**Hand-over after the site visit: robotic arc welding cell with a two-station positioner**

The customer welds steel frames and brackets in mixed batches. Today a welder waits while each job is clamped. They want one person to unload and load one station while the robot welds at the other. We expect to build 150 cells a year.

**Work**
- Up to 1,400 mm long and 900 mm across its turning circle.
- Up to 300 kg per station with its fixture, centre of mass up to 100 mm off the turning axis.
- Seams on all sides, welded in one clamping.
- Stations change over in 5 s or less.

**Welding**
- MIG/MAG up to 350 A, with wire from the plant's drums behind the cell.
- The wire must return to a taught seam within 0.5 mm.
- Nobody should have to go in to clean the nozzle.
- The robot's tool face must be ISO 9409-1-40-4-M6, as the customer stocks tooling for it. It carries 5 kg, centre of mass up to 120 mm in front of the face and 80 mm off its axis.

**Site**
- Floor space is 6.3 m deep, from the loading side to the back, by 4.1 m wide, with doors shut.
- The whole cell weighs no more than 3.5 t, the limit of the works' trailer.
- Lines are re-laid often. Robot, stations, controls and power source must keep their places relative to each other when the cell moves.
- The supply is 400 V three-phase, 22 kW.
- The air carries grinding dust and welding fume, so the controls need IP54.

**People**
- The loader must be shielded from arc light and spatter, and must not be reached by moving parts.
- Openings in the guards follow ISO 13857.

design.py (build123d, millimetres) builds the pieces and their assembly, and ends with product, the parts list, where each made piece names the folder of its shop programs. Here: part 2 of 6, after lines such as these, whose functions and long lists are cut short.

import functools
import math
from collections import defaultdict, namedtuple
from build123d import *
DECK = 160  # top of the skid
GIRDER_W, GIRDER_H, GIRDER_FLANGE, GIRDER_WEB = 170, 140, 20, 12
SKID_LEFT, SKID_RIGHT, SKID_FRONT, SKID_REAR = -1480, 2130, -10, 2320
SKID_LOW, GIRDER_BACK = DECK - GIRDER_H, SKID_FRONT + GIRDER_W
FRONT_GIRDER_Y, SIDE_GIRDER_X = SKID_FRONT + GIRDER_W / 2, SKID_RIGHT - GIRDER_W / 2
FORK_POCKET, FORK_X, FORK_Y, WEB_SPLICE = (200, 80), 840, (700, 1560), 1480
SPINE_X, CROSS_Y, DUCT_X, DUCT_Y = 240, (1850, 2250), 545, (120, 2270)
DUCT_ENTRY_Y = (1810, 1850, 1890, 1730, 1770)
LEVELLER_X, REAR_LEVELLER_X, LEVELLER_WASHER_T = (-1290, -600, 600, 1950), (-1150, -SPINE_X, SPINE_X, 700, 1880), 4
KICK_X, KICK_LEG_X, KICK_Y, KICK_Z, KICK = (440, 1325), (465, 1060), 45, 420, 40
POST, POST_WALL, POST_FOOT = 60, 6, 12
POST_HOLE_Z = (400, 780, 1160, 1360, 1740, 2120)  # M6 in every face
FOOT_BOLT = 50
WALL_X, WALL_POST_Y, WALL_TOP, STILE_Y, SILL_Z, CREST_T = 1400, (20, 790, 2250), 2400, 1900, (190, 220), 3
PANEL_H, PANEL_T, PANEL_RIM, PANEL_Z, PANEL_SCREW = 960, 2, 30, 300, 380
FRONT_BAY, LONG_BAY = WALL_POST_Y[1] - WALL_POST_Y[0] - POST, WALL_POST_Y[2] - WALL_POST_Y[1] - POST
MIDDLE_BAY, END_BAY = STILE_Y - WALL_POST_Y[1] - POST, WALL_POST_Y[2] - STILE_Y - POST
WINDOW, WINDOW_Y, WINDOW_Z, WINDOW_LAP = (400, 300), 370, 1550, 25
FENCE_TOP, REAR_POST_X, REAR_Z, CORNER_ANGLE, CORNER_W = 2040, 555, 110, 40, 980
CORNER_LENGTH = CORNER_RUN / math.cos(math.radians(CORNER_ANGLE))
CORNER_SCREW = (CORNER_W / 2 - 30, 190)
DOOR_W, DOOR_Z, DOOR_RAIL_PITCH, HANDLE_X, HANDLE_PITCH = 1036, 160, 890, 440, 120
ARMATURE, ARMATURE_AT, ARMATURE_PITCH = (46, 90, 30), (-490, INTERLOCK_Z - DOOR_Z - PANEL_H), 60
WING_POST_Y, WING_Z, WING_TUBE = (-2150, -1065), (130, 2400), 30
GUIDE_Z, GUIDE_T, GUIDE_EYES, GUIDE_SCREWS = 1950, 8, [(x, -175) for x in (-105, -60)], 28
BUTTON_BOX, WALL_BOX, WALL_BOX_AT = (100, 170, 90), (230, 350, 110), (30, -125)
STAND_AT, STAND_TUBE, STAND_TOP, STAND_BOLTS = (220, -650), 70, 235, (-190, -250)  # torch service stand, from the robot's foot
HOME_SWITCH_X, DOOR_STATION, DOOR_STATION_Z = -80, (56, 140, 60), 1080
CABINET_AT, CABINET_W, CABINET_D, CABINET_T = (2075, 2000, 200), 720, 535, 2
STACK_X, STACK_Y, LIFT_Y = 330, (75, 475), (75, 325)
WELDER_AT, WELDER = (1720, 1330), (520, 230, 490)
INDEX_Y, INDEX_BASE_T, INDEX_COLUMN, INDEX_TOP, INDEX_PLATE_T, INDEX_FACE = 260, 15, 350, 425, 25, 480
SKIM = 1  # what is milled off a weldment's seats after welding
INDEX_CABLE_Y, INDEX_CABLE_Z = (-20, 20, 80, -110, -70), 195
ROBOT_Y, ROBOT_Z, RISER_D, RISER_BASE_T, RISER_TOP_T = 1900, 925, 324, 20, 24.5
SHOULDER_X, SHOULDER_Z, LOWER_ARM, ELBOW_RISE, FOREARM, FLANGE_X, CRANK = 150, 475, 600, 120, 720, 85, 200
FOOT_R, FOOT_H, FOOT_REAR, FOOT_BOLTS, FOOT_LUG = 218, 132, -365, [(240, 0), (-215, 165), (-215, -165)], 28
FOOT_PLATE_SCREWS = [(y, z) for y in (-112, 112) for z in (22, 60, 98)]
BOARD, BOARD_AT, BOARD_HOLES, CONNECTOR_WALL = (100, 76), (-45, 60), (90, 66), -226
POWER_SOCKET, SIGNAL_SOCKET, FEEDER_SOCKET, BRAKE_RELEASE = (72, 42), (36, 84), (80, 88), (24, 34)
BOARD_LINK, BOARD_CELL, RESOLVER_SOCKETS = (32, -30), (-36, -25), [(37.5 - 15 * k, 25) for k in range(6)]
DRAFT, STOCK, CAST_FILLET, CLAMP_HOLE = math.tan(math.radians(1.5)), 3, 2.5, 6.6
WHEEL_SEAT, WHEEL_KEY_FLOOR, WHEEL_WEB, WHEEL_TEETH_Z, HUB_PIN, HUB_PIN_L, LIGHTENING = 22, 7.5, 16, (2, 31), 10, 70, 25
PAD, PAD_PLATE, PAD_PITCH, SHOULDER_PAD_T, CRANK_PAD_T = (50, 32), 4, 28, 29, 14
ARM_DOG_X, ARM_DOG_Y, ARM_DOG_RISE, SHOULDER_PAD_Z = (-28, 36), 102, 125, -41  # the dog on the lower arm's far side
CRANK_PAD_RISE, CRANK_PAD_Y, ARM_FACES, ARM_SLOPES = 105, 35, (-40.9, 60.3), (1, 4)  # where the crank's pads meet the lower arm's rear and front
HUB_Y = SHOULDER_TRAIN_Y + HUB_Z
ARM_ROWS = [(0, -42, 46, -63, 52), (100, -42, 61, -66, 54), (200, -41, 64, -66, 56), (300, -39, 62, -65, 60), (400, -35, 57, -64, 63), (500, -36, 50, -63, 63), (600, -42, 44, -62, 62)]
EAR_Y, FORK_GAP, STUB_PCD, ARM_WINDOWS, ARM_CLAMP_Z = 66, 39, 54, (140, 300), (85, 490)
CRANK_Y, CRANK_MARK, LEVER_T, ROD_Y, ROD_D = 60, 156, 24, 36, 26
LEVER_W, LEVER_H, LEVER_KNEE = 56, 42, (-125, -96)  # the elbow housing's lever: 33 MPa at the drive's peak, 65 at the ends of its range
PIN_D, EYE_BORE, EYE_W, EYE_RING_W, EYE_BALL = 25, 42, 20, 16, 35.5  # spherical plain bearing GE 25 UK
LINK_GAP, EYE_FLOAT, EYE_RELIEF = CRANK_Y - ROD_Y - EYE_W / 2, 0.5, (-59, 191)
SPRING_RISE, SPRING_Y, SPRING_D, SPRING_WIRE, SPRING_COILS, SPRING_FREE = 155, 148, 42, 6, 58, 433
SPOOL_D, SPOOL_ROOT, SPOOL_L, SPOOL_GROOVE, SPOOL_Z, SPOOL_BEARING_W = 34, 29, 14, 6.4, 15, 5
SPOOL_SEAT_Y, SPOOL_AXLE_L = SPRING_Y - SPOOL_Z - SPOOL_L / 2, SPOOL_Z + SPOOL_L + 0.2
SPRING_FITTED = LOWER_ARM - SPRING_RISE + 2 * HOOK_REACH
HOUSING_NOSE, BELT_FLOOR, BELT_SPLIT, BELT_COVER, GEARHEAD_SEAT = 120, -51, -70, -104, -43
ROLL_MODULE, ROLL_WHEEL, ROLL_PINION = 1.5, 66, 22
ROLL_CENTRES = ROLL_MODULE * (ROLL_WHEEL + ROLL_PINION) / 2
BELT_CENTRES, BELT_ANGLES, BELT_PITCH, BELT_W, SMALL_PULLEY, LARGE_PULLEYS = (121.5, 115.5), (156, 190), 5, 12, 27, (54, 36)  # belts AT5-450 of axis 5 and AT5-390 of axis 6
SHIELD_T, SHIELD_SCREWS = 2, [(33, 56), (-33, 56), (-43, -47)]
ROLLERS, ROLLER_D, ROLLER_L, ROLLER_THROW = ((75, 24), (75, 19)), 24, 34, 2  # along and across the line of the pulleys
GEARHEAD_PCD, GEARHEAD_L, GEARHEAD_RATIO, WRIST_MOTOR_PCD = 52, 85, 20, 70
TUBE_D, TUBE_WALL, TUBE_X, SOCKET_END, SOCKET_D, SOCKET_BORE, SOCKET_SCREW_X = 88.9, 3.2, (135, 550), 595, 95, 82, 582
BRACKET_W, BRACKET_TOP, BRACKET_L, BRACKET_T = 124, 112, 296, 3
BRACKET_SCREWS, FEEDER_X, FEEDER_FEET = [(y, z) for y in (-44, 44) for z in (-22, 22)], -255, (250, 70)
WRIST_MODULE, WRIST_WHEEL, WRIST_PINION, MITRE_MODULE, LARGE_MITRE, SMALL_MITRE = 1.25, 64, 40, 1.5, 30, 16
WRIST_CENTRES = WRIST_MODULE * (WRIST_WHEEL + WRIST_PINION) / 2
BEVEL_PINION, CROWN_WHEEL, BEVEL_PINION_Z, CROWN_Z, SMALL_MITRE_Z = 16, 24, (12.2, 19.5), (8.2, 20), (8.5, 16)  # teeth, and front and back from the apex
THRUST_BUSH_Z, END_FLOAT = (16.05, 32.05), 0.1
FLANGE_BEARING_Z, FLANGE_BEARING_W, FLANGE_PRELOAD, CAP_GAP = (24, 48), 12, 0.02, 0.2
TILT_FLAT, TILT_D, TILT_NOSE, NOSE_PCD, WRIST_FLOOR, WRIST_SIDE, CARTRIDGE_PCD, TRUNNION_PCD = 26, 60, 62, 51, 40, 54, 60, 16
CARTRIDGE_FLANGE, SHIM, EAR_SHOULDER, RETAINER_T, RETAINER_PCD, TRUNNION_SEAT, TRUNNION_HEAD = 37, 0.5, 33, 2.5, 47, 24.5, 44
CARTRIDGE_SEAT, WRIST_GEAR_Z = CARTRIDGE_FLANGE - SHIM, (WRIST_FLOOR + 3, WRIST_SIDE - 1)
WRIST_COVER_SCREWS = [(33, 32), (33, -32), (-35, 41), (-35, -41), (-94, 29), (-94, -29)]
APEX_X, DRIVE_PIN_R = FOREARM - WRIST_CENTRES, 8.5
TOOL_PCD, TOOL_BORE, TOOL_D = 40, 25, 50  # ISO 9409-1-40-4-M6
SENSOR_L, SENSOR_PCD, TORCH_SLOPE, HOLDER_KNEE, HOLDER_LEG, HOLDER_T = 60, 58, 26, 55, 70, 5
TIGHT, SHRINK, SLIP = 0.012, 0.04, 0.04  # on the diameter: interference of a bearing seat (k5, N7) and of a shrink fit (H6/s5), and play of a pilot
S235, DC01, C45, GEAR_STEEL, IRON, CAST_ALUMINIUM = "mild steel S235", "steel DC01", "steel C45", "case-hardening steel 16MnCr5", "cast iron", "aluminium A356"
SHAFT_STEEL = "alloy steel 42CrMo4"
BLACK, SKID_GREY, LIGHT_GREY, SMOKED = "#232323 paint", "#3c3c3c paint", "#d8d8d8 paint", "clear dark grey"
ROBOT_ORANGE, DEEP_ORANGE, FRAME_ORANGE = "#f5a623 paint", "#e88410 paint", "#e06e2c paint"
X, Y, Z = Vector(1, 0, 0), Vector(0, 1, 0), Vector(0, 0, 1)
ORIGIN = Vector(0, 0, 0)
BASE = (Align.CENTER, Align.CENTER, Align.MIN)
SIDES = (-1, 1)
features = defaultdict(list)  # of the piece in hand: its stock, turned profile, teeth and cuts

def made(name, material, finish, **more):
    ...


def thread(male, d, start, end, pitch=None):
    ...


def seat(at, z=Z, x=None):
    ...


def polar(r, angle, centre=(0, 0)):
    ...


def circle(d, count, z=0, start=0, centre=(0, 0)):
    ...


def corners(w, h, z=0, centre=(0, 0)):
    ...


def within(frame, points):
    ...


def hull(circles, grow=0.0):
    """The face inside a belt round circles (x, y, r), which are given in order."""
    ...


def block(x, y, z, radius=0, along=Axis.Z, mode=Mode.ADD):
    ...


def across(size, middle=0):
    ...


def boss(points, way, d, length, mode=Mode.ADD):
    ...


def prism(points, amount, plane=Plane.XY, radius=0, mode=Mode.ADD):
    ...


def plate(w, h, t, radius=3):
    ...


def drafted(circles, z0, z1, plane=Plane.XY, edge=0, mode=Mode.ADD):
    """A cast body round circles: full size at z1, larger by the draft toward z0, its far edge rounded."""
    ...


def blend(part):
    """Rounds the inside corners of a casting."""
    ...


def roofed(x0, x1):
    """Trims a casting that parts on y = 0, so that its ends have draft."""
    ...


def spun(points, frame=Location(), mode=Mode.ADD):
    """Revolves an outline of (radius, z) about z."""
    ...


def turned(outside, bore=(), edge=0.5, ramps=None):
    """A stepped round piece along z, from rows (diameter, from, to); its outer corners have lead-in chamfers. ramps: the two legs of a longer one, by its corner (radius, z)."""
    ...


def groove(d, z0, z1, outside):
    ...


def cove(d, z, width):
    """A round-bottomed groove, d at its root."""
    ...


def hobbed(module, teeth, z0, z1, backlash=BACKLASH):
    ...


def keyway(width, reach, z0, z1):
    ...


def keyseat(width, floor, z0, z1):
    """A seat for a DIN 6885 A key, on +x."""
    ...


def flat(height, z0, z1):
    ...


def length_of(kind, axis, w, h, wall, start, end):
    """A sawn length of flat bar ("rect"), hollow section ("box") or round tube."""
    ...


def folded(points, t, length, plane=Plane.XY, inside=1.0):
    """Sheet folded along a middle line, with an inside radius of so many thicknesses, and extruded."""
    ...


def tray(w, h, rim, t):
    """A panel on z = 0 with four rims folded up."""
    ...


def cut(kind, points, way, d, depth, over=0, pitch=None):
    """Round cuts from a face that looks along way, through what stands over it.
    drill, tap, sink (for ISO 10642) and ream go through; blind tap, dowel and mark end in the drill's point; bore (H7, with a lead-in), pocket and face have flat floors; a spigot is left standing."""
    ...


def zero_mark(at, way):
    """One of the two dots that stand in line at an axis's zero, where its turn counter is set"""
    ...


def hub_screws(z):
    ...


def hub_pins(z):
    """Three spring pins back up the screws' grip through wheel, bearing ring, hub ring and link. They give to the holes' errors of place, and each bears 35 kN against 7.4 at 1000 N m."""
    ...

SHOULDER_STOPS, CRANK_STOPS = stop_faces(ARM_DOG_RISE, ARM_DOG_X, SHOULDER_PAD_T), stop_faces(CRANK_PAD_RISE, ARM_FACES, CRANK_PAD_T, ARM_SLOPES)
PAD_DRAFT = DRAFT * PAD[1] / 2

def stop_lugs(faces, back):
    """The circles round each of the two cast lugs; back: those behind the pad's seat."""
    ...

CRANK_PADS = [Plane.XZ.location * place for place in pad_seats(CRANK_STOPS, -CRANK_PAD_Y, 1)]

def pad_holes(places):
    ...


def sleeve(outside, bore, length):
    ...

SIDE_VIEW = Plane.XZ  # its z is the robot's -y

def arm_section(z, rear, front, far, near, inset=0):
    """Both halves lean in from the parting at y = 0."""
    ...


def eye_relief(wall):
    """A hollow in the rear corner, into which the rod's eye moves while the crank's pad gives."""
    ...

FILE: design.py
def arm_dog():
    """Two cheeks and a web between them."""
    (rear, front), (low, high), inset = ARM_DOG_X, across(PAD[0], ARM_DOG_RISE), 4 + PAD_DRAFT
    for x0, x1, z0, z1 in ((rear, rear + 14, low, high), (front - 14, front, low, high), (rear + 2, front - 2, *across(20, ARM_DOG_RISE))):
        drafted([(x0 + inset, z0 + 4, 4), (x1 - inset, z0 + 4, 4), (x1 - inset, z1 - 4, 4), (x0 + inset, z1 - 4, 4)], EAR_Y - 6, ARM_DOG_Y, SIDE_VIEW)


@functools.cache
def lower_arm_skin():
    with BuildPart() as skin:
        loft([arm_section(*row) for row in ARM_ROWS])
        drafted([(0, 0, 49)], 0, -57, SIDE_VIEW, 4)
        drafted([(0, 0, 57)], 0, HUB_Y + STOCK, SIDE_VIEW)
        drafted([(0, 0, 14)], 0, -EAR_Y - STOCK, SIDE_VIEW)  # a rest for the first set-up, milled off in the second
        for side in SIDES:
            drafted([(0, LOWER_ARM, 46)], 0, side * (EAR_Y + STOCK), SIDE_VIEW, 6)
        arm_dog()
        blend(skin.part)
        eye_relief(0)
    return skin.part


@functools.cache
def lower_arm_core():
    """The hollow, the fork and two windows for the harness."""
    with BuildPart() as core:
        loft([arm_section(*row, inset=8) for row in ARM_ROWS])
        block(across(200), across(200), (LOWER_ARM - 70, LOWER_ARM + 1), mode=Mode.SUBTRACT)
        boss([(0, -52, 0)], Y, 80, 99)
        boss([(0, -50, 0)], -Y, 116, 30, Mode.SUBTRACT)
        eye_relief(8)
        for side in SIDES:
            drafted([(x, z, 6) for x, z in ((-64, LOWER_ARM - 106), (66, LOWER_ARM - 76), (66, LOWER_ARM + 70), (-64, LOWER_ARM + 70))], 0, side * FORK_GAP, SIDE_VIEW)
            for z in ARM_WINDOWS:
                drafted([(x, z + dz, 12) for x, dz in ((-65, -26), (-15, -26), (-15, 26), (-65, 26))], 0, side * 17, SIDE_VIEW, 9)
    return core.part


def hub_face(side):
    """Where a hub ring is bolted on."""
    face = seat((0, side * HUB_Y, 0), Y * side, X)
    cut("face", [face.position], Y * side, 124, 0, STOCK)
    cut("bore", [face.position], Y * side, 60, 4)
    cut("blind tap", within(face, hub_screws(0)), Y * side, 8, 18)
    cut("mark", within(face, hub_pins(0)), Y * side, HUB_PIN, 12)


@made("Lower arm", "ductile iron", ROBOT_ORANGE)
def make_lower_arm():
    with BuildPart() as arm:
        add(lower_arm_skin())
        add(lower_arm_core(), mode=Mode.SUBTRACT)
        hub_face(-1)
        cut("face", [(0, 57, 0)], Y, 34, 0, EAR_Y + STOCK - 57)
        for side in SIDES:
            ear = seat((0, side * EAR_Y, LOWER_ARM), Y * side, X)
            cut("face", [ear.position], Y * side, 100, 0, STOCK)
            cut("bore", [ear.position], Y * side, 35, EAR_Y - FORK_GAP + 1)
            cut("blind tap", within(ear, circle(STUB_PCD, 4, 0, 45)), Y * side, 6, 15)
            cut("drill", [(20, side * (EAR_Y + 1), z) for z in ARM_CLAMP_Z], Y * side, CLAMP_HOLE, 25)  # clamping holes
        zero_mark((0, -EAR_Y, SPRING_RISE + 22), -Y)
    return arm.part


@functools.cache
def crank_skin():
    rear, front = lugs = stop_lugs(CRANK_STOPS, [(24, y) for y in across(PAD[0] - 4)[::-1]])
    with BuildPart() as skin:
        drafted([(0, 0, 50), (-CRANK, 0, 24), *((x, y, 11) for x, y, _ in rear[3:] + front[:0:-1])], -CRANK_Y, -CRANK_Y - 22, SIDE_VIEW, 4)
        for lug in lugs:
            drafted(lug, -CRANK_Y, PAD[1] / 2 - CRANK_PAD_Y, SIDE_VIEW, 2)
        blend(skin.part)
        drafted([(0, 0, 56)], -CRANK_Y, -HUB_Y - STOCK, SIDE_VIEW)
        drafted([(-CRANK, 0, 26)], -CRANK_Y, -HUB_Y - STOCK, SIDE_VIEW)
        for pad in ((0, 0, 54), (-CRANK, 0, 24)):
            drafted([pad], -CRANK_Y, STOCK - CRANK_Y, SIDE_VIEW)
    return skin.part


@made("Crank", "ductile iron", ROBOT_ORANGE)
def make_crank():  # the pads on its two lugs keep the parallelogram from folding flat
    with BuildPart() as crank:
        add(crank_skin())
        for x, d in ((0, 112), (-CRANK, 52)):
            cut("pocket", [(x, CRANK_Y, 0)], -Y, d, 0, STOCK)
        pad_holes(CRANK_PADS)
        hub_face(1)
        cut("face", [(-CRANK, CRANK_Y + LEVER_T, 0)], Y, 56, 0, STOCK + 1)
        cut("bore", [(-CRANK, CRANK_Y, 0)], -Y, PIN_D, LEVER_T + 0.5)
        zero_mark((polar(95, CRANK_MARK)[0], CRANK_Y + 13, 39.5), Z)
    return crank.part


@functools.cache
def rod_skin():
    with BuildPart() as skin:
        spun([(0, 10), (9, 10), (9, 30), (ROD_D / 2, 80), (ROD_D / 2, LOWER_ARM - 80), (9, LOWER_ARM - 30), (9, LOWER_ARM - 10), (0, LOWER_ARM - 10)])
        for side in SIDES:
            for z, neck in ((0, 55), (LOWER_ARM, LOWER_ARM - 55)):
                drafted([(0, z, 25), (0, neck, 14)], 0, side * 8, SIDE_VIEW)
                drafted([(0, z, 26.5)], 0, side * 12, SIDE_VIEW)
    return skin.part


@made("Parallel rod", "ductile iron", ROBOT_ORANGE)
def make_parallel_rod():  # it carries 5 kN at the drive's peak, and 15 kN at the ends of the range
    with BuildPart() as rod:
        add(rod_skin())
        for side in SIDES:
            cut("pocket", [(0, side * EYE_W / 2, z) for z in (0, LOWER_ARM)], Y * side, 56, 0, 2)
        for side, z in zip(SIDES, (LOWER_ARM, 0)):  # each eye is shut in between its bearing's shoulder and its pin's head
            cut("bore", [(0, side * EYE_W / 2, z)], Y * side, EYE_BORE - TIGHT, (EYE_W + EYE_RING_W) / 2)
            cut("pocket", [(0, -side * EYE_W / 2, z)], -Y * side, 37, (EYE_W - EYE_RING_W) / 2 + 0.5)
        cut("drill", [(0, 12, z) for z in across(LOWER_ARM - 90, LOWER_ARM / 2)], Y, CLAMP_HOLE, 24)  # clamping holes
    return rod.part


@made("Link pin", SHAFT_STEEL, "blackened steel", threads=[thread(True, 20, (0, 0, 59), (0, 0, 75), 1.5)])
def make_link_pin():  # its head is wider than the rod's bore, so the eye can't leave its bearing
    with BuildPart() as pin:
        turned([(EYE_BORE + 4, -6, -EYE_FLOAT), (30, -EYE_FLOAT, 0), (PIN_D + TIGHT, 0, 56), (20, 56, 75)], edge=1)
        groove(17.8, 56, 59, 20)
    return pin.part


@made("Link spacer", C45, "blackened steel")
def make_link_spacer():  # its wide foot takes the pin's moment into the lever
    with BuildPart() as spacer:
        turned([(30, 0, 4), (44, 4, LINK_GAP)], [(PIN_D + 0.2, 0, LINK_GAP)], 0.3)
    return spacer.part


@made("Elbow stub", SHAFT_STEEL, ROBOT_ORANGE)
def make_elbow_stub():
    with BuildPart() as stub:
        turned([(25 + TIGHT, 13, 28.5), (35 - TIGHT, 28.5, EAR_Y), (70, EAR_Y, EAR_Y + 7), (26, EAR_Y + 7, SPOOL_SEAT_Y)])
        cut("drill", circle(STUB_PCD, 4, EAR_Y + 7, 45), Z, 6.6, 7)
        cut("blind tap", [Z * SPOOL_SEAT_Y], Z, 10, 22)
    return stub.part


@made("Spring spool", C45, "blackened steel")
def make_spring_spool():  # the hook lies still in its round groove, and it turns with the hook on two ball bearings
    near, far = SPOOL_BEARING_W, SPOOL_L - SPOOL_BEARING_W
    with BuildPart() as spool:
        turned([(SPOOL_D, 0, SPOOL_L)], [(24 - TIGHT, 0, near), (22, near, far), (24 - TIGHT, far, SPOOL_L)], 0.3)
        cove(SPOOL_ROOT, SPOOL_L / 2, SPOOL_GROOVE)
    return spool.part


@made("Spool axle", C45, "blackened steel")
def make_spool_axle():  # its screw clamps it, and not the bearings
    with BuildPart() as axle:
        turned([(22, 0, SPOOL_Z - 2), (17.5, SPOOL_Z - 2, SPOOL_Z), (15 + TIGHT, SPOOL_Z, SPOOL_AXLE_L)], [(10.5, 0, SPOOL_AXLE_L)], 0.3)
    return axle.part


@made("Balance spring", "spring steel", "black paint")
def make_balance_spring():  # close-wound; its coils are drawn as a tube and its open hooks as rings
    mean = SPRING_D - SPRING_WIRE
    with BuildPart() as spring:
        Cylinder(SPRING_D / 2, SPRING_FITTED, align=BASE)
        Cylinder(SPRING_D / 2 - SPRING_WIRE, SPRING_FITTED, align=BASE, mode=Mode.SUBTRACT)
        for end, inward in ((0, 1), (SPRING_FITTED, -1)):  # the hooks
            block(across(2 * SPRING_D), across(2 * SPRING_D), (end, end + inward * (mean - SPRING_WIRE)), mode=Mode.SUBTRACT)
            with Locations(seat(Z * (end + inward * mean / 2), Y, Z)):
                Torus(mean / 2, SPRING_WIRE / 2)
        block(across(2 * SPRING_D), across(2 * SPRING_D), (0, SPRING_FITTED), mode=Mode.INTERSECT)
    return spring.part


# ======== Robot: upper arm ========
ALONG = seat(ORIGIN, X, Y)  # a piece's z laid along the forearm
WRIST_DRIVES = [(0, ROLL_CENTRES), *map(polar, BELT_CENTRES, BELT_ANGLES)]  # (y, z) of motors 4, 5 and 6
BELT_PLANES = [Rot(0, 0, angle) * Rot(turn, 0, 0) for angle, turn in zip(BELT_ANGLES, (180, 0))]  # the tension rollers lie on the sides away from each other
ROLLER_SEATS = [Rot(0, 0, angle) * Pos(x, side * y, BELT_FLOOR) * Rot(180, 0, 0) for angle, (x, y), side in zip(BELT_ANGLES, ROLLERS, SIDES)]


def belt_outline(wall):
    return [(0, 0, 60 + wall), *((*p, 33 + wall) for p in WRIST_DRIVES)]


def belt_rim(x):
    middle, roll, bend, twist = belt_outline(6)
    return [(x, *polar(c[2], a, c)) for c, a in ((middle, -55), (middle, 5), (roll, 30), (roll, 98), (bend, 105), (bend, 165), (twist, 200), (twist, 262))]


def belt_dowels(x):
    middle, _, bend, _ = belt_outline(6)
    return [(x, *polar(c[2], a, c)) for c, a in ((middle, -25), (bend, 135))]


SHIELD_OUTLINE = [(0, 0, 58.5), (0, ROLL_CENTRES, 30.5), (0, 0, 58.5), (-40, -44, 12)]


def rod_lever():
    """It is cranked to pass between the belt cover and the lower arm, and widens toward its root."""
    knee, half = (*LEVER_KNEE, LEVER_H / 2), [(20, LEVER_W / 2 + 1), (LEVER_KNEE[0] - 10, LEVER_W / 2 + 1), (28 - CRANK, LEVER_T / 2 + STOCK), (-CRANK - 30, LEVER_T / 2 + STOCK)]
    with BuildPart() as lever:
        for side in SIDES:
            for run in ([(-CRANK, -ELBOW_RISE, 25), knee], [knee, (-10, *knee[1:])], [(-56, -84, 21), (-10, -80, 22)]):
                drafted(run, 0, side * LEVER_W / 2, SIDE_VIEW)
        prism(half + [(x, -y) for x, y in half[::-1]], 200, Plane.XY.offset(-200), mode=Mode.INTERSECT)
    return lever.part


@functools.cache
def elbow_housing_skin():
    with BuildPart() as skin:
        extrude(Plane.YZ.offset(-80) * hull(belt_outline(12)), 50, dir=X)
        roofed(BELT_SPLIT - 5.5, -37)
        spun([(0, -45), (62, -45), (62, 30), (57, 55), (55, 114), (52, 120), (52, 126), (0, 126)], ALONG)
        roofed(-90, HOUSING_NOSE + STOCK + 1)
        blend(skin.part)
        boss([(-45, 0, ROLL_CENTRES)], X, 56, 40)
        with Locations(seat((-5, 0, ROLL_CENTRES), X)):
            Sphere(28)
        for side in SIDES:
            drafted([(0, -ELBOW_RISE, 42)], 0, side * (FORK_GAP - 3), SIDE_VIEW, 4)
            drafted([(0, -ELBOW_RISE, 38), (12, -50, 46)], 0, side * 19, SIDE_VIEW, 4)
        add(rod_lever())
    return skin.part


@functools.cache
def elbow_housing_cores():
    with BuildPart() as core:
        extrude(Plane.YZ.offset(-100) * hull(belt_outline(0)), 100 + BELT_FLOOR, dir=X)
        spun([(0, -60), (54, -60), (54, -15), (38.5, -15), (38.5, 160), (0, 160)], ALONG)
        boss([(-60, 0, ROLL_CENTRES)], X, 42, 48)
        roofed(-95, 155)
        for side in SIDES:
            drafted([(0, -ELBOW_RISE, 18)], 0, side * 60, SIDE_VIEW)
    return core.part


@made("Elbow housing", CAST_ALUMINIUM, ROBOT_ORANGE)
def make_elbow_housing():
    with BuildPart() as housing:
        add(elbow_housing_skin())
        add(elbow_housing_cores(), mode=Mode.SUBTRACT)
        cut("face", [(HOUSING_NOSE, 0, 0)], X, 120, 0, 5)
        cut("bore", [(HOUSING_NOSE, 0, 0)], X, 85 - TIGHT, 23)  # seal and bearing 61912
        cut("pocket", [(GEARHEAD_SEAT, *p) for p in WRIST_DRIVES[1:]], X, 64, 0, 6)
        extrude(Plane.YZ.offset(BELT_SPLIT) * hull(belt_outline(13)), 6, dir=-X, mode=Mode.SUBTRACT)  # the cover's face
        cut("bore", [(-15, 0, 0)], -X, 85 - TIGHT, 13)
        cut("bore", [(-12, 0, ROLL_CENTRES)], -X, 37 - TIGHT, 7)  # bearing 6805 for the roll pinion's free end
        cut("pocket", [(-12, 0, ROLL_CENTRES)], -X, 33, 8)
        cut("blind tap", belt_rim(BELT_SPLIT), -X, 5, 12)
        cut("dowel", belt_dowels(BELT_SPLIT), -X, 4, 7)
        cut("pocket", [(BELT_FLOOR, 0, ROLL_CENTRES)], -X, 58, SHIELD_T)
        extrude(Plane.YZ.offset(BELT_FLOOR) * hull(SHIELD_OUTLINE), SHIELD_T, dir=X, mode=Mode.SUBTRACT)  # the grease shield's seat
        cut("blind tap", [(BELT_FLOOR + SHIELD_T, *p) for p in SHIELD_SCREWS], -X, 3, 7)
        cut("tap", [within(ALONG * roller, [X * ROLLER_THROW])[0] for roller in ROLLER_SEATS], -X, 6, 14)
        for p in WRIST_DRIVES[1:]:
            cut("bore", [(BELT_FLOOR, *p)], -X, 40, GEARHEAD_SEAT - BELT_FLOOR + 1)
            cut("sink", within(ALONG, circle(GEARHEAD_PCD, 4, BELT_FLOOR, 45, p)), -X, 5, GEARHEAD_SEAT - BELT_FLOOR)
        for side in SIDES:
            cut("bore", [(0, side * (FORK_GAP - 3), -ELBOW_RISE)], Y * side, 47 - TIGHT, 23)  # seal and bearing 32005
            cut("pocket", [(-CRANK, side * LEVER_T / 2, -ELBOW_RISE)], Y * side, 54, 0, STOCK)
        cut("bore", [(-CRANK, LEVER_T / 2, -ELBOW_RISE)], Y, PIN_D, LEVER_T + 0.5)
        zero_mark((HOUSING_NOSE - 10, 0, 55), Z)
    return housing.part


@made("Grease shield", "aluminium 5052-H32", "aluminium")
def make_grease_shield():  # parts the roll gears from the belts, with gap seals round the pulley's hub and the pinion's collar
    with BuildPart() as shield:
        extrude(hull(SHIELD_OUTLINE, -0.2), SHIELD_T, dir=Z)
        for at, d in (((0, 0), 41), (WRIST_DRIVES[0], ROLL_MODULE * (ROLL_PINION + 2) + 1)):
            cut("drill", [at], -Z, d, SHIELD_T)
        cut("drill", SHIELD_SCREWS, -Z, 3.4, SHIELD_T)
    return shield.part


@functools.cache
def belt_cover_skin():
    with BuildPart() as skin:
        drafted(belt_outline(12), BELT_COVER + 10, BELT_SPLIT + STOCK, Plane.YZ)
        drafted(belt_outline(12 + DRAFT * (BELT_SPLIT - BELT_COVER - 20)), BELT_COVER + 10, BELT_COVER - STOCK, Plane.YZ, 5)
        drafted(belt_outline(-0.5), BELT_SPLIT + 5, BELT_COVER + 10, Plane.YZ, mode=Mode.SUBTRACT)
        blend(skin.part)
    return skin.part


@made("Belt cover", CAST_ALUMINIUM, ROBOT_ORANGE)
def make_belt_cover():
    with BuildPart() as cover:
        add(belt_cover_skin())
        cut("face", [(BELT_COVER, 0, 0)], -X, 360, 0, STOCK)
        cut("pocket", belt_rim(BELT_COVER), -X, 10, 14)
        cut("tap", [(BELT_COVER, *p) for p in BRACKET_SCREWS], -X, 6, 10)
        cut("face", [(BELT_SPLIT, 0, 0)], X, 360, 0, STOCK)
        cut("drill", belt_rim(BELT_SPLIT), X, 5.5, 20)
        cut("dowel", belt_dowels(BELT_SPLIT), X, 4, 7)
        cut("bore", [(BELT_COVER + 10, *WRIST_DRIVES[0])], X, 40, 10)
        cut("sink", within(ALONG, circle(GEARHEAD_PCD, 4, BELT_COVER + 10, 45, WRIST_DRIVES[0])), X, 5, 10)
    return cover.part


def feeder_bracket(side):  # in halves, as a channel so deep doesn't clear the brake's punch
    half, top, rear, t = side * (BRACKET_W - BRACKET_T) / 2, BRACKET_TOP - BRACKET_T / 2, BELT_COVER - BRACKET_L, BRACKET_T
    with BuildPart() as bracket:
        folded([(half, -40), (half, top), (side * 0.5, top)], t, BRACKET_L - 12, Plane.YZ.offset(rear))
        folded([(BELT_COVER - 20, half), (BELT_COVER - t / 2, half), (BELT_COVER - t / 2, side * 34)], t, 130, Plane.XY.offset(-40))
        for x in (-190, -270, -350):
            block(across(44, x), across(200), (0, 70), 10, Axis.Y, Mode.SUBTRACT)
        cut("drill", [p for p in corners(*FEEDER_FEET, BRACKET_TOP, (FEEDER_X, 0)) if p[1] * side > 0], Z, 6.6, t)
        cut("drill", [(BELT_COVER - t, y, z) for y, z in BRACKET_SCREWS if y * side > 0], -X, 6.6, t)
    return bracket.part


@made("Left feeder bracket", "aluminium 5052-H32", DEEP_ORANGE)
def make_left_feeder_bracket():
    return feeder_bracket(1)


@made("Right feeder bracket", "aluminium 5052-H32", DEEP_ORANGE)
def make_right_feeder_bracket():
    return feeder_bracket(-1)


@made("Roll spindle", "structural steel S355", DEEP_ORANGE, threads=[thread(True, 50, (0, 0, -42), (0, 0, -33), 1.5)])
def make_roll_spindle():
    with BuildPart() as spindle:
        turned([(50, -42, -30), (55 + 2 * TIGHT, -30, -14.5), (60 + TIGHT, -14.5, 110), (65, 110, 122), (TUBE_D, 122, TUBE_X[0]), (82, TUBE_X[0], 143)], [(32 - TIGHT, -42, -35), (28, -35, 50), (44, 50, 143)], 1)
        groove(47.8, -33, -30, 50)
        keyseat(6, 24, -29, -17)
        zero_mark((0, TUBE_D / 2, HOUSING_NOSE + 7), Y)
    return spindle.part


@made("Roll spacer", C45, "steel")
def make_roll_spacer():  # between the inner rings, so that the spindle nut's force passes by the balls
    return sleeve(67, 60.2, HOUSING_NOSE - 21)


@made("Forearm tube", "structural steel S355", DEEP_ORANGE)
def make_forearm_tube():
    with BuildPart() as tube:
        length_of("tube", "Z", TUBE_D, TUBE_D, TUBE_WALL, *TUBE_X)
    return tube.part


@made("Wrist socket", "structural steel S355", DEEP_ORANGE)
def make_wrist_socket():  # faced and bored after welding, true to the spindle's journals
    start = TUBE_X[1] - 8
    with BuildPart() as socket:
        turned([(82, start, TUBE_X[1]), (SOCKET_D, TUBE_X[1], SOCKET_END + SKIM)], [(72, start, SOCKET_END + SKIM)], 1)
        cut("face", [Z * SOCKET_END], Z, SOCKET_D + 5, 0, SKIM)
        cut("bore", [Z * SOCKET_END], Z, SOCKET_BORE, 26)
        for way in map(Vector, circle(2, 6)):
            cut("sink", [way * (SOCKET_D / 2 - 0.5) + Z * SOCKET_SCREW_X], way, 5, 7)
    return socket.part


@made("Roll wheel", SHAFT_STEEL, "steel")
def make_roll_wheel():  # its press fit holds 260 N m, and the key clocks it
    with BuildPart() as wheel:
        turned([(ROLL_MODULE * (ROLL_WHEEL + 2), -31, -17), (67, -17, -15)], [(55, -31, -15)])
        keyway(6, 30.3, -31, -15)
        cut("tap", circle(80, 2, -31, 90), -Z, 6, 14)  # for a puller
        hobbed(ROLL_MODULE, ROLL_WHEEL, -31, -17)
    return wheel.part


@made("Roll pinion", SHAFT_STEEL, "steel")
def make_roll_pinion():
    with BuildPart() as pinion:
        turned([(26, -92, -54), (ROLL_MODULE * (ROLL_PINION + 2), -54, -16), (28, -16, -12.5), (25 - TIGHT, -12.5, -5)], [(14, -92, -58), (20, -58, -5)])
        groove(28, -46, -32, ROLL_MODULE * (ROLL_PINION + 2))  # the hob runs out between teeth and collar
        keyway(5, 9.3, -92, -58)
        hobbed(ROLL_MODULE, ROLL_PINION, -32, -16)
    return pinion.part


@made("Bend shaft", C45, "ground steel")
def make_bend_shaft():  # z runs back from the mitre gears' apex
    start, end = 17.1, APEX_X + 67
    with BuildPart() as shaft:
        turned([(20 + TIGHT, start, end)], [(14, start, start + 15), (13, start + 15, end - 15), (14, end - 15, end)], 0.3)
        flat(9, start, 24.5)
        flat(9, end - 23, end)
    return shaft.part


@made("Twist shaft", SHAFT_STEEL, "ground steel")
def make_twist_shaft():  # runs inside the bend shaft. The thrust bush locates it both ways; its pulley stands 1 clear
    back, shoulder = SMALL_MITRE_Z[1], THRUST_BUSH_Z[1] + END_FLOAT / 2
    with BuildPart() as shaft:
        turned([(8 + TIGHT, *SMALL_MITRE_Z), (10 - SLIP, back, shoulder), (12 - SLIP, shoulder, APEX_X + 68), (10 + TIGHT, APEX_X + 68, APEX_X + 91)], edge=0.3)
        flat(3, *SMALL_MITRE_Z)
        flat(4, APEX_X + 68, APEX_X + 91)
    return shaft.part


@made("Thrust bush", "phosphor bronze", "bronze")
def make_thrust_bush():  # reamed once it is pressed in. It runs in the wrist's grease, and its flange takes the mitre gear's 150 N at 1 MPa
    front, rear = THRUST_BUSH_Z
    with BuildPart() as bush:
        turned([(18, front, 17.1), (14 + SHRINK, 17.1, rear)], [(10, front, rear)], 0.2)
    return bush.part


# ======== Robot: wrist ========
WRIST_OUTLINE = [(0, 0, 50), (-WRIST_CENTRES, 0, 47)]


@functools.cache
def wrist_housing_skin():
    with BuildPart() as skin:
        spun([(0, -160), (44, -160), (44, -128), (46.5, -127), (46.5, -115), (43, -85), (0, -85)], ALONG)
        roofed(SOCKET_END - FOREARM - 25 - STOCK, 0)
        for side in SIDES:
            drafted(WRIST_OUTLINE, 0, side * (WRIST_SIDE + STOCK), SIDE_VIEW)
    return skin.part


@functools.cache
def wrist_housing_cores():
    """The fork, in which the tilt body swings 115 degrees each way, and the crossing bores."""
    with BuildPart() as core:
        spun([(0, -185), (31, -185), (31, -106), (20, -106), (20, -WRIST_CENTRES), (0, -WRIST_CENTRES)], ALONG)
        roofed(-180, 0)
        for side in SIDES:
            drafted([(-WRIST_CENTRES, 0, 19.5)], 0, side * 75, SIDE_VIEW)
            drafted([(0, 0, 31), (*polar(78, -115), 31), (45, -50, 31)], 0, side * 28, SIDE_VIEW)
            drafted([(0, 0, 31), (45, 50, 31), (*polar(78, 115), 31)], 0, side * 28, SIDE_VIEW)
            drafted([(44, -45, 30), (44, 45, 30)], 0, side * 28, SIDE_VIEW)
    return core.part


@made("Wrist housing", CAST_ALUMINIUM, ROBOT_ORANGE)
def make_wrist_housing():
    shoulder, neck = SOCKET_END - FOREARM, seat((-WRIST_CENTRES, 0, 0), -X, Z)
    with BuildPart() as housing:
        add(wrist_housing_skin())
        add(wrist_housing_cores(), mode=Mode.SUBTRACT)
        for side in SIDES:
            way, cross = Y * side, seat((-WRIST_CENTRES, 0, 0), Y * side, -X)
            cut("face", [(-30, side * WRIST_SIDE, 0)], way, 180, 0, STOCK)
            cut("pocket", [way * WRIST_SIDE], way, 85, WRIST_SIDE - WRIST_FLOOR)
            cut("pocket", within(cross, [Z * WRIST_SIDE]), way, 70, WRIST_SIDE - CARTRIDGE_SEAT)
            cut("bore", within(cross, [Z * CARTRIDGE_SEAT]), way, 48, CARTRIDGE_SEAT + 0.5)
            cut("bore", [way * WRIST_FLOOR], way, 37 - TIGHT, WRIST_FLOOR - EAR_SHOULDER)  # bearing 6805
            cut("pocket", [way * WRIST_FLOOR], way, 33, 13)
            cut("blind tap", within(cross, circle(CARTRIDGE_PCD, 3, CARTRIDGE_SEAT)), way, 3, 6)
            cut("blind tap", within(seat(ORIGIN, way, X), circle(RETAINER_PCD, 3, WRIST_FLOOR)), way, 3, 7)
            cut("blind tap", [(x, side * WRIST_SIDE, z) for x, z in WRIST_COVER_SCREWS], way, 3, 7)
        cut("face", [(shoulder - 25, 0, 0)], -X, 100, 0, STOCK)
        cut("spigot", [(shoulder - 25, 0, 0)], -X, SOCKET_BORE - SLIP, 25)
        cut("pocket", [(shoulder - 25, 0, 0)], -X, 70, 25 - shoulder - WRIST_CENTRES - CARTRIDGE_SEAT)
        cut("bore", within(neck, [Z * CARTRIDGE_SEAT]), -X, 48, 23.5)
        cut("blind tap", within(neck, circle(CARTRIDGE_PCD, 3, CARTRIDGE_SEAT)), -X, 3, 6)
        zero_mark((WRIST_OUTLINE[0][2] + 0.5, EAR_SHOULDER, 0), X)
        for way in within(ALONG, circle(2, 6)):
            cut("tap", [way * (SOCKET_BORE / 2) + X * (SOCKET_SCREW_X - FOREARM)], way, 5, 7)
    return housing.part


@made("Wrist cover", "aluminium 5052-H32", ROBOT_ORANGE)
def make_wrist_cover():
    with BuildPart() as cover:
        extrude(hull(WRIST_OUTLINE), 3, dir=Z)
        cut("drill", [(*p, 3) for p in WRIST_COVER_SCREWS], Z, 3.4, 3)
    return cover.part


@made("Bearing cartridge", C45, "steel")
def make_bearing_cartridge():  # two 6804 bearings behind a mitre gear
    with BuildPart() as cartridge:
        turned([(48 - SLIP, 24.5, CARTRIDGE_FLANGE), (69, CARTRIDGE_FLANGE, WRIST_FLOOR)], [(32 - TIGHT, 24.5, 31.5), (29, 31.5, 33), (32 - TIGHT, 33, WRIST_FLOOR)], 0.3)
        cut("sink", circle(CARTRIDGE_PCD, 3, WRIST_FLOOR), Z, 3, 3)
    return cartridge.part


@made("Cartridge shim", DC01, "steel")
def make_cartridge_shim():  # its thickness is picked to set the mitre gears' backlash
    with BuildPart() as shim:
        boss([ORIGIN], Z, 69, SHIM)
        cut("drill", [ORIGIN], -Z, 48.5, SHIM)
        cut("drill", circle(CARTRIDGE_PCD, 3), -Z, 3.4, SHIM)
    return shim.part


@made("Bearing retainer", C45, "steel")
def make_bearing_retainer():  # holds a trunnion bearing on its shoulder
    with BuildPart() as ring:
        boss([ORIGIN], Z, 56, RETAINER_T)
        cut("drill", [ORIGIN], -Z, 33.6, RETAINER_T)
        cut("sink", circle(RETAINER_PCD, 3, RETAINER_T), Z, 3, RETAINER_T)
    return ring.part


def wrist_gear(teeth, shank, collar, bore=()):
    """A spur gear in one of the wrist's ears, on its own shank."""
    turned([*shank, (collar, WRIST_FLOOR, WRIST_GEAR_Z[0]), (WRIST_MODULE * (teeth + 2), *WRIST_GEAR_Z)], bore, 0.3)
    hobbed(WRIST_MODULE, teeth, *WRIST_GEAR_Z)


@made("Bend pinion", SHAFT_STEEL, "steel")
def make_bend_pinion():
    with BuildPart() as gear:
        wrist_gear(WRIST_PINION, [(20 + TIGHT, 17.1, WRIST_FLOOR)], 23.5)
        flat(9, 17.1, 24.5)
    return gear.part


@made("Twist pinion", SHAFT_STEEL, "steel")
def make_twist_pinion():
    with BuildPart() as gear:
        wrist_gear(WRIST_PINION, [(8 + TIGHT, *SMALL_MITRE_Z), (20 + TIGHT, SMALL_MITRE_Z[1], WRIST_FLOOR)], 23.5)
        flat(3, *SMALL_MITRE_Z)
    return gear.part


@made("Bend wheel", SHAFT_STEEL, "steel")
def make_bend_wheel():  # its shank is the tilt body's trunnion
    with BuildPart() as gear:
        wrist_gear(WRIST_WHEEL, [(25 + TIGHT, TRUNNION_SEAT, WRIST_FLOOR)], 28.5)
        cut("drill", circle(TRUNNION_PCD, 4, WRIST_GEAR_Z[1]), Z, 4.5, WRIST_GEAR_Z[1] - TRUNNION_SEAT)
        cut("pocket", circle(TRUNNION_PCD, 4, WRIST_GEAR_Z[1]), Z, 8, WRIST_GEAR_Z[1] - TRUNNION_HEAD)
        cut("dowel", circle(TRUNNION_PCD, 4, TRUNNION_SEAT, 45), -Z, 4, 7)
    return gear.part

@made("Twist wheel", SHAFT_STEEL, "steel")
def make_twist_wheel():
    with BuildPart() as gear:
        wrist_gear(WRIST_WHEEL, [(25 + TIGHT, EAR_SHOULDER + 0.2, WRIST_FLOOR)], 28.5, [(10, EAR_SHOULDER + 0.2, WRIST_GEAR_Z[1])])
        cut("ream", circle(2 * DRIVE_PIN_R, 4, WRIST_GEAR_Z[1]), Z, 4, WRIST_GEAR_Z[1] - EAR_SHOULDER)
    return gear.part


@made("Twist spindle", SHAFT_STEEL, "steel")
def make_twist_spindle():  # the tilt body's second trunnion; it is piloted in the twist wheel and driven by four pins
    with BuildPart() as spindle:
        turned([(10 + TIGHT, *BEVEL_PINION_Z), (15 + TIGHT, BEVEL_PINION_Z[1], TILT_FLAT + 0.5), (18.5, TILT_FLAT + 0.5, TILT_FLAT + 1.5), (28.5, TILT_FLAT + 1.5, EAR_SHOULDER), (10 - SLIP, EAR_SHOULDER, WRIST_SIDE - 2)], edge=0.3)
        flat(4, *BEVEL_PINION_Z)
        cut("dowel", circle(2 * DRIVE_PIN_R, 4, EAR_SHOULDER), Z, 4 + TIGHT, 4.5)
    return spindle.part


@made("Trunnion spacer", C45, "steel")
def make_trunnion_spacer():
    return sleeve(28.5, 25.2, 7)


@made("Tilt body", C45, "zinc steel")
def make_tilt_body():  # z along axis 6, x along axis 5
    r = TILT_D / 2
    with BuildPart() as body:
        features["profile"] = [(0, -24), (17, -24), (26, -14), (r, -3), (r, TILT_NOSE - 0.5), (r - 0.5, TILT_NOSE), (0, TILT_NOSE)]
        spun(features["profile"])
        cut("bore", [Z * TILT_NOSE], Z, 42, TILT_NOSE - FLANGE_BEARING_Z[0])  # two bearings 7004
        cut("pocket", [Z * TILT_NOSE], Z, 38.5, TILT_NOSE + 15)
        cut("blind tap", circle(NOSE_PCD, 4, TILT_NOSE, 45), Z, 3, 7)
        for side in SIDES:
            cut("face", [(side * TILT_FLAT, 0, 20)], X * side, 120, 0, r - TILT_FLAT + 1)
        cut("bore", [X * TILT_FLAT], X, 25, TILT_FLAT - TRUNNION_SEAT)
        cut("tap", within(seat(ORIGIN, X, Z), circle(TRUNNION_PCD, 4, TRUNNION_SEAT)), X, 4, 9)
        cut("ream", within(seat(ORIGIN, X, Z), circle(TRUNNION_PCD, 4, TRUNNION_SEAT, 45)), X, 4, 8)
        cut("bore", [X * -TILT_FLAT], -X, 28, 6.5)  # bearing 6902
        cut("pocket", [X * -TILT_FLAT], -X, 27, 14)  # the bevel pinion passes through
        zero_mark((TILT_FLAT, 0, 55), X)
    return body.part


@made("Flange shaft", SHAFT_STEEL, "steel")
def make_flange_shaft():
    collar = CROWN_Z[1] + SHIM, FLANGE_BEARING_Z[0]
    with BuildPart() as shaft:
        turned([(14 + TIGHT, CROWN_Z[0], collar[0]), (25, *collar), (20 + TIGHT, collar[1], 59.5), (14 - TIGHT, 59.5, 75.5)], edge=0.3)
        flat(6, *CROWN_Z)
        keyseat(5, 4, 61.5, 73.5)
        cut("blind tap", [Z * 75.5], Z, 5, 12)
    return shaft.part


FLANGE_SPACER_L = FLANGE_BEARING_Z[1] - FLANGE_BEARING_Z[0] - FLANGE_BEARING_W


@made("Outer flange spacer", C45, "steel")
def make_outer_flange_spacer():
    return sleeve(41.9, 36, FLANGE_SPACER_L)


@made("Inner flange spacer", C45, "steel")
def make_inner_flange_spacer():  # ground shorter than the outer one: the flange's screw closes the gap, and so preloads the bearings back to back
    return sleeve(25, 20.1, FLANGE_SPACER_L - FLANGE_PRELOAD)


@made("Nose cap", C45, "zinc steel")
def make_nose_cap():  # it stands clear of the tilt body, and clamps the outer rings
    with BuildPart() as cap:
        turned([(42 - SLIP, TILT_NOSE - 2, TILT_NOSE + CAP_GAP), (TILT_D, TILT_NOSE + CAP_GAP, 68.5)], [(35, TILT_NOSE - 2, 68.5)], 0.3)
        cut("drill", circle(NOSE_PCD, 4, 68.5, 45), Z, 3.4, 6.5)
        zero_mark((TILT_D / 2, 0, 65.5), X)
    return cap.part


@made("Tool flange", C45, "zinc steel")
def make_tool_flange():  # ISO 9409-1-40-4-M6
    with BuildPart() as flange:
        turned([(25, 60, 71), (TOOL_D, 71, FLANGE_X)], [(14, 60, 76), (TOOL_BORE, 76, FLANGE_X)])
        keyway(5, 9.3, 60, 76)
        cut("tap", circle(TOOL_PCD, 4, FLANGE_X, 45), Z, 6, 14)
        cut("ream", [(0, TOOL_PCD / 2, FLANGE_X)], Z, 6, 14)
        zero_mark((TOOL_D / 2, 0, 74.5), X)
    return flange.part


TORCH_SEAT = seat((SENSOR_L + HOLDER_T / 2, 0, HOLDER_KNEE), X, Y) * Rot(TORCH_SLOPE, 0, 0) * Pos(0, HOLDER_LEG, HOLDER_T / 2)  # from the flange's face


@made("Torch holder", S235, "zinc steel")
def make_torch_holder():
    knee = (SENSOR_L + HOLDER_T / 2, HOLDER_KNEE)
    way = Plane(TORCH_SEAT).z_dir
    with BuildPart() as holder:
        folded([(knee[0], -32), knee, polar(HOLDER_LEG + 28, 90 - TORCH_SLOPE, knee)], HOLDER_T, 64, SIDE_VIEW.offset(-32))
        cut("drill", within(ALONG, circle(SENSOR_PCD, 4, SENSOR_L + HOLDER_T, 45)), X, 5.5, HOLDER_T)
        cut("drill", [TORCH_SEAT.position], way, 30.5, HOLDER_T)
        cut("tap", within(TORCH_SEAT, circle(46, 2)), way, 5, HOLDER_T)
    return holder.part


@made("Connector plate", "aluminium 5052-H32", ROBOT_ORANGE)
def make_connector_plate():
    with BuildPart() as cover:
        block(across(238), (3, 117), (0, 3), 5)
        cut("drill", [(*p, 3) for p in FOOT_PLATE_SCREWS], Z, 6.6, 3)
        cut("drill", [POWER_SOCKET], -Z, 40.5, 3)
        cut("drill", [SIGNAL_SOCKET, FEEDER_SOCKET, BRAKE_RELEASE], -Z, 22.5, 3)
        cut("drill", corners(*BOARD_HOLES, 3, BOARD_AT), Z, 3.4, 3)
    return cover.part


@made("Measuring board", "FR4", "green plastic")
def make_measuring_board():  # reads the six resolvers and counts their turns
    with BuildPart() as board:
        plate(*BOARD, 1.6, 0)
        cut("drill", corners(*BOARD_HOLES, 1.6), Z, 3.2, 1.6)
        cut("drill", within(Pos(*BOARD_CELL), [(2.8, 6), (49.2, -6)]), -Z, 2.6, 1.6)  # pegs of the AA cell's holder
    return board.part


# ======== Skid ========
def sawn(*stock):
    with BuildPart() as bar:
        length_of(*stock)
    return bar.part


def web(start, end, pockets):
    with BuildPart() as strip:
        block((start, end), across(GIRDER_H - 2 * GIRDER_FLANGE), across(GIRDER_WEB))
        for x in pockets:
            block(across(FORK_POCKET[0], x), across(FORK_POCKET[1]), across(GIRDER_WEB), 15, mode=Mode.SUBTRACT)
    return strip.part


LEVELLER_Y = SKID_FRONT + 35
INDEX_FEET = corners(2 * SPINE_X, 200, 0, (0, 50))  # from the index axis
DUCT_HOLES = {1: DUCT_ENTRY_Y, -1: [INDEX_Y + y for y in INDEX_CABLE_Y]}
RISER_FEET = [(s * SPINE_X, y, 0) for s in SIDES for y in (-240, 0, 240)]  # from axis 1


@made("Front top flange", S235, SKID_GREY)
def make_front_top_flange():
    with BuildPart() as flange:
        length_of("rect", "X", GIRDER_W, GIRDER_FLANGE, 0, SKID_LEFT, SKID_RIGHT)
        cut("tap", [(s * WALL_X + k * FOOT_BOLT, WALL_POST_Y[0] - FRONT_GIRDER_Y, GIRDER_FLANGE / 2) for s in SIDES for k in SIDES], Z, 10, GIRDER_FLANGE)
    return flange.part


@made("Front bottom flange", S235, SKID_GREY)
def make_front_bottom_flange():
    with BuildPart() as flange:
        length_of("rect", "X", GIRDER_W, GIRDER_FLANGE, 0, SKID_LEFT, SKID_RIGHT)
        cut("drill", [(x, LEVELLER_Y - FRONT_GIRDER_Y, GIRDER_FLANGE / 2) for x in LEVELLER_X], Z, 22, GIRDER_FLANGE)
    return flange.part


@made("Front web", S235, SKID_GREY)
def make_front_web():
    return web(SKID_LEFT, WEB_SPLICE, (-FORK_X, FORK_X))


@made("Extension web", S235, SKID_GREY)
def make_extension_web():
    return web(WEB_SPLICE, SKID_RIGHT, ())


@made("Side flange", S235, SKID_GREY)
def make_side_flange():
    return sawn("rect", "Y", GIRDER_FLANGE, GIRDER_W, 0, GIRDER_BACK, SKID_REAR)


@made("Side web", S235, SKID_GREY)
def make_side_web():
    return web(FRONT_GIRDER_Y + GIRDER_WEB / 2, SKID_REAR, FORK_Y)


@made("Web stiffener", S235, SKID_GREY)
def make_web_stiffener():  # its corners clear the girder's seams
    reach, half = (GIRDER_W - GIRDER_WEB) / 2 - 8, GIRDER_H / 2 - GIRDER_FLANGE
    with BuildPart() as rib:
        prism([(0, 10 - half), (10, -half), (reach, -half), (reach, half), (10, half), (0, half - 10)], GIRDER_WEB, Plane.XY.offset(-GIRDER_WEB / 2))
    return rib.part


@made("Spine", S235, SKID_GREY)
def make_spine():
    with BuildPart() as spine:
        length_of("box", "Y", GIRDER_H, GIRDER_H, 12, GIRDER_BACK, CROSS_Y[1] - POST / 2)
        rows = sorted({INDEX_Y + p[1] for p in INDEX_FEET} | {ROBOT_Y + p[1] for p in RISER_FEET})
        cut("tap", [(0, y, GIRDER_H / 2) for y in rows], Z, 12, 12)
    return spine.part


@made("Rear cross beam", S235, SKID_GREY)
def make_rear_cross_beam():
    with BuildPart() as beam:
        length_of("rect", "X", POST, POST, 0, SKID_LEFT, SKID_RIGHT - GIRDER_W)
        cut("blind tap", [(s * WALL_X + k * FOOT_BOLT, 0, POST / 2) for s in SIDES for k in SIDES], Z, 10, 17)
    return beam.part


@made("Middle cross beam", S235, SKID_GREY)
def make_middle_cross_beam():
    return sawn("box", "X", POST, POST, 8, SPINE_X + GIRDER_H / 2, SKID_RIGHT - GIRDER_W)


@made("Cable duct", S235, SKID_GREY)
def make_cable_duct():
    with BuildPart() as duct:
        length_of("box", "Y", POST, POST, 2, *DUCT_Y)
        for side, rows in DUCT_HOLES.items():
            cut("drill", [(side * POST / 2, y, 0) for y in rows], X * side, 30, 2)
    return duct.part


@made("Levelling lug", S235, SKID_GREY)
def make_levelling_lug():
    with BuildPart() as lug:
        length_of("rect", "X", 60, 20, 0, -45, 45)
        cut("tap", [Z * 10], Z, 20, 20)
    return lug.part


@made("Plinth rail", S235, SKID_GREY)
def make_plinth_rail():
    with BuildPart() as rail:
        length_of("rect", "Y", 40, 40, 0, *across(CABINET_W - 20))
        cut("blind tap", [(0, s * STACK_X, 20) for s in SIDES], Z, 8, 12)
    return rail.part


WELDER_FEET = corners(360, 120)


@made("Welder shelf", S235, SKID_GREY)
def make_welder_shelf():
    reach = SKID_RIGHT - GIRDER_W - WELDER_AT[0]
    with BuildPart() as shelf:
        block((-reach, reach), across(200), (0, GIRDER_FLANGE))
        cut("drill", WELDER_FEET, -Z, 9, GIRDER_FLANGE)
    return shelf.part


@made("Kick bar", S235, "#6b6e2a paint")
def make_kick_bar():
    return sawn("box", "X", KICK, KICK, 2, *across(KICK_X[1] - KICK_X[0]))


@made("Kick bar leg", S235, BLACK)
def make_kick_bar_leg():
    return sawn("box", "Z", KICK, KICK, 2, DECK, KICK_Z)


@made("Kick sheet", DC01, BLACK)
def make_kick_sheet():  # closes the gap between deck and kick bar
    with BuildPart() as sheet:
        block(across(KICK_X[1] - KICK_X[0]), (-PANEL_T, 0), (DECK + 2, KICK_Z + 25))
    return sheet.part


@made("Riser base", S235, SKID_GREY)
def make_riser_base():
    with BuildPart() as base:
        plate(600, 560, RISER_BASE_T, 20)
        cut("drill", RISER_FEET, -Z, 14, RISER_BASE_T)
        cut("drill", [ORIGIN], -Z, 240, RISER_BASE_T)
    return base.part


@made("Riser column", S235, SKID_GREY)
def make_riser_column():
    return sawn("tube", "Z", RISER_D, RISER_D, 12, DECK + RISER_BASE_T, ROBOT_Z - RISER_TOP_T)


@made("Riser gusset", S235, SKID_GREY)
def make_riser_gusset():
    with BuildPart() as gusset:
        prism([(15, 0), (120, 0), (120, 20), (20, 220), (0, 220), (0, 15)], 8, Plane.XY.offset(-4))
    return gusset.part


@made("Riser top", S235, SKID_GREY)
def make_riser_top():  # ground flat after welding
    with BuildPart() as top:
        block((FOOT_REAR, 265), across(560), (-RISER_TOP_T, 0), 20)
        cut("tap", [(*p, 0) for p in FOOT_BOLTS], Z, 16, RISER_TOP_T)
        cut("tap", [(STAND_AT[0], y, 0) for y in STAND_BOLTS], Z, 10, RISER_TOP_T)
    return top.part


@made("Stand arm", S235, DEEP_ORANGE)
def make_stand_arm():
    with BuildPart() as arm:
        length_of("box", "Y", 40, 60, 4, STAND_AT[1] + STAND_TUBE / 2, STAND_BOLTS[0] + 25)
        cut("drill", [(0, y, 20) for y in STAND_BOLTS], Z, 11, 4)
        cut("drill", [(0, y, -20) for y in STAND_BOLTS], -Z, 18, 4)  # for the driver
    return arm.part


@made("Stand post", S235, FRAME_ORANGE)
def make_stand_post():
    return sawn("box", "Z", STAND_TUBE, STAND_TUBE, 3, -160, STAND_TOP)


@made("Stand top", S235, FRAME_ORANGE)
def make_stand_top():
    with BuildPart() as top:
        plate(STAND_TUBE + 10, STAND_TUBE + 10, 8)
        block((HOME_SWITCH_X - 16, 0), across(32), (0, 8), 3)
        cut("drill", [X * HOME_SWITCH_X], -Z, 12.5, 8)  # proximity switch M12 x 1
        cut("tap", circle(44, 2, 8), Z, 8, 8)
    return top.part


# ======== Guarding ========
def post(z0, z1, levels):
    with BuildPart() as tube:
        length_of("box", "Z", POST, POST, POST_WALL, z0, z1)
        for way in (X, Y, -X, -Y):
            cut("tap", [way * (POST / 2) + Z * z for z in levels], way, 6, POST_WALL)
    return tube.part


@made("Corner post", S235, BLACK)
def make_corner_post():
    return post(DECK + POST_FOOT, WALL_TOP, POST_HOLE_Z)


@made("Middle post", S235, BLACK)
def make_middle_post():
    return post(SILL_Z[1], WALL_TOP, POST_HOLE_Z)


@made("Fence post", S235, BLACK)
def make_fence_post():
    return post(POST_FOOT, FENCE_TOP, (*POST_HOLE_Z[:-1], 2 * DOOR_STATION_Z - POST_HOLE_Z[2], *across(GUIDE_SCREWS, GUIDE_Z)))


@made("Wing post", S235, BLACK)
def make_wing_post():  # taller than the rear posts, over which the torch can swing until the position monitor's zones are set
    return post(POST_FOOT, WING_Z[1] + 20, POST_HOLE_Z)


@made("Post foot", S235, BLACK)
def make_post_foot():
    with BuildPart() as foot:
        plate(2 * FOOT_BOLT + 36, POST, POST_FOOT, 6)
        cut("drill", circle(2 * FOOT_BOLT, 2), -Z, 12, POST_FOOT)
    return foot.part


@made("Sill", S235, SKID_GREY)
def make_sill():
    return sawn("box", "Y", SILL_Z[1] - SILL_Z[0], POST, 3, WALL_POST_Y[0] + POST / 2, WALL_POST_Y[2] - POST / 2)


@made("Wall crest", DC01, BLACK)
def make_wall_crest():  # raises a side wall to 2400, so that nobody reaches over it to the table
    with BuildPart() as crest:
        block(across(CREST_T), (WALL_POST_Y[0] - POST / 2, WALL_POST_Y[2] + POST / 2), (PANEL_Z + 2 * PANEL_H + 2, WALL_TOP))
    return crest.part


def supply_holes():
    """(y, z) of the isolator's two cables, where they pass under the left wall."""
    return [(to_box(dy)[0][1], UNDER_WALL) for dy in (0, 40)]


@made("Wall skirt", DC01, BLACK)
def make_wall_skirt():  # hangs between the skid's girder and its rear beam, as low as the girder does
    with BuildPart() as skirt:
        block(across(PANEL_T), (WALL_POST_Y[0] + POST / 2 + 2, WALL_POST_Y[2] - POST / 2 - 2), (DECK + 5, PANEL_Z + 10))
        block(across(PANEL_T), (GIRDER_BACK + 5, CROSS_Y[1] - POST / 2 - 5), (SKID_LOW, PANEL_Z + 10))
        cut("drill", [(PANEL_T / 2, *p) for p in supply_holes()], X, 30, PANEL_T)
    return skirt.part


PANEL_SCREW_DEPTH = 18
WINDOW_SCREWS = corners(WINDOW[0] + WINDOW_LAP, WINDOW[1] + WINDOW_LAP)


def window(at, t):
    block(across(WINDOW[0], at[0]), across(WINDOW[1], at[1]), (0, t), 8, mode=Mode.SUBTRACT)
    cut("drill", within(Pos(*at), WINDOW_SCREWS), -Z, 6.6, t)


def wall_tray(width):
    tray(width, PANEL_H, PANEL_RIM, PANEL_T)
    for side in SIDES:
        cut("drill", [(side * width / 2, k * PANEL_SCREW, PANEL_SCREW_DEPTH) for k in SIDES], X * side, 7, PANEL_T)


@made("Front panel", DC01, BLACK)
def make_front_panel():
    with BuildPart() as panel:
        wall_tray(FRONT_BAY)
    return panel.part


@made("Window panel", DC01, BLACK)
def make_window_panel():
    with BuildPart() as panel:
        wall_tray(FRONT_BAY)
        window((sum(WALL_POST_Y[:2]) / 2 - WINDOW_Y, WINDOW_Z - PANEL_Z - 1.5 * PANEL_H), PANEL_T)
    return panel.part


@made("Middle panel", DC01, BLACK)
def make_middle_panel():
    with BuildPart() as panel:
        wall_tray(MIDDLE_BAY)
        cut("drill", [(WALL_BOX_AT[0], WALL_BOX_AT[1] + s * (WALL_BOX[1] / 2 + 10), 0) for s in SIDES], -Z, 5.5, PANEL_T)
    return panel.part


@made("End panel", DC01, BLACK)
def make_end_panel():
    with BuildPart() as panel:
        wall_tray(END_BAY)
    return panel.part


@made("Corner panel", DC01, BLACK)
def make_corner_panel():
    with BuildPart() as panel:
        tray(CORNER_W, PANEL_H, PANEL_RIM, PANEL_T)
        cut("drill", corners(2 * CORNER_SCREW[0], 2 * CORNER_SCREW[1]), -Z, 7, PANEL_T)
    return panel.part


def corner_strap(angle):
    """From a post's outer face round to the corner panel's."""
    reach = CORNER_LENGTH / 2 - CORNER_SCREW[0]
    knee = (1.5 * math.tan(math.radians(angle / 2)), 1.5)
    with BuildPart() as strap:
        folded([(-60, 1.5), knee, polar(reach + 20, -angle, knee)], 3, 40, Plane.XY.offset(-20))
        cut("drill", [(-40, 0, 0)], -Y, 7, 3)
        cut("drill", [(*polar(reach, -angle), 0)], Vector(polar(1, -angle - 90)), 7, 3)
    return strap.part


@made("Side strap", S235, BLACK)
def make_side_strap():
    return corner_strap(90 - CORNER_ANGLE)


@made("Rear strap", S235, BLACK)
def make_rear_strap():
    return corner_strap(CORNER_ANGLE)


@made("Service door", DC01, BLACK)
def make_service_door():
    with BuildPart() as door:
        tray(DOOR_W, 2 * PANEL_H, PANEL_RIM, PANEL_T)
        cut("drill", [(-HANDLE_X, 150 + s * HANDLE_PITCH / 2, 0) for s in SIDES], -Z, 6.6, PANEL_T)
        cut("drill", circle(ARMATURE_PITCH, 2, 0, 90, ARMATURE_AT), -Z, 6.6, PANEL_T)
    return door.part


@made("Door rail", S235, BLACK)
def make_door_rail():
    return sawn("box", "X", WING_TUBE, WING_TUBE, 2, *across(DOOR_W - 10))
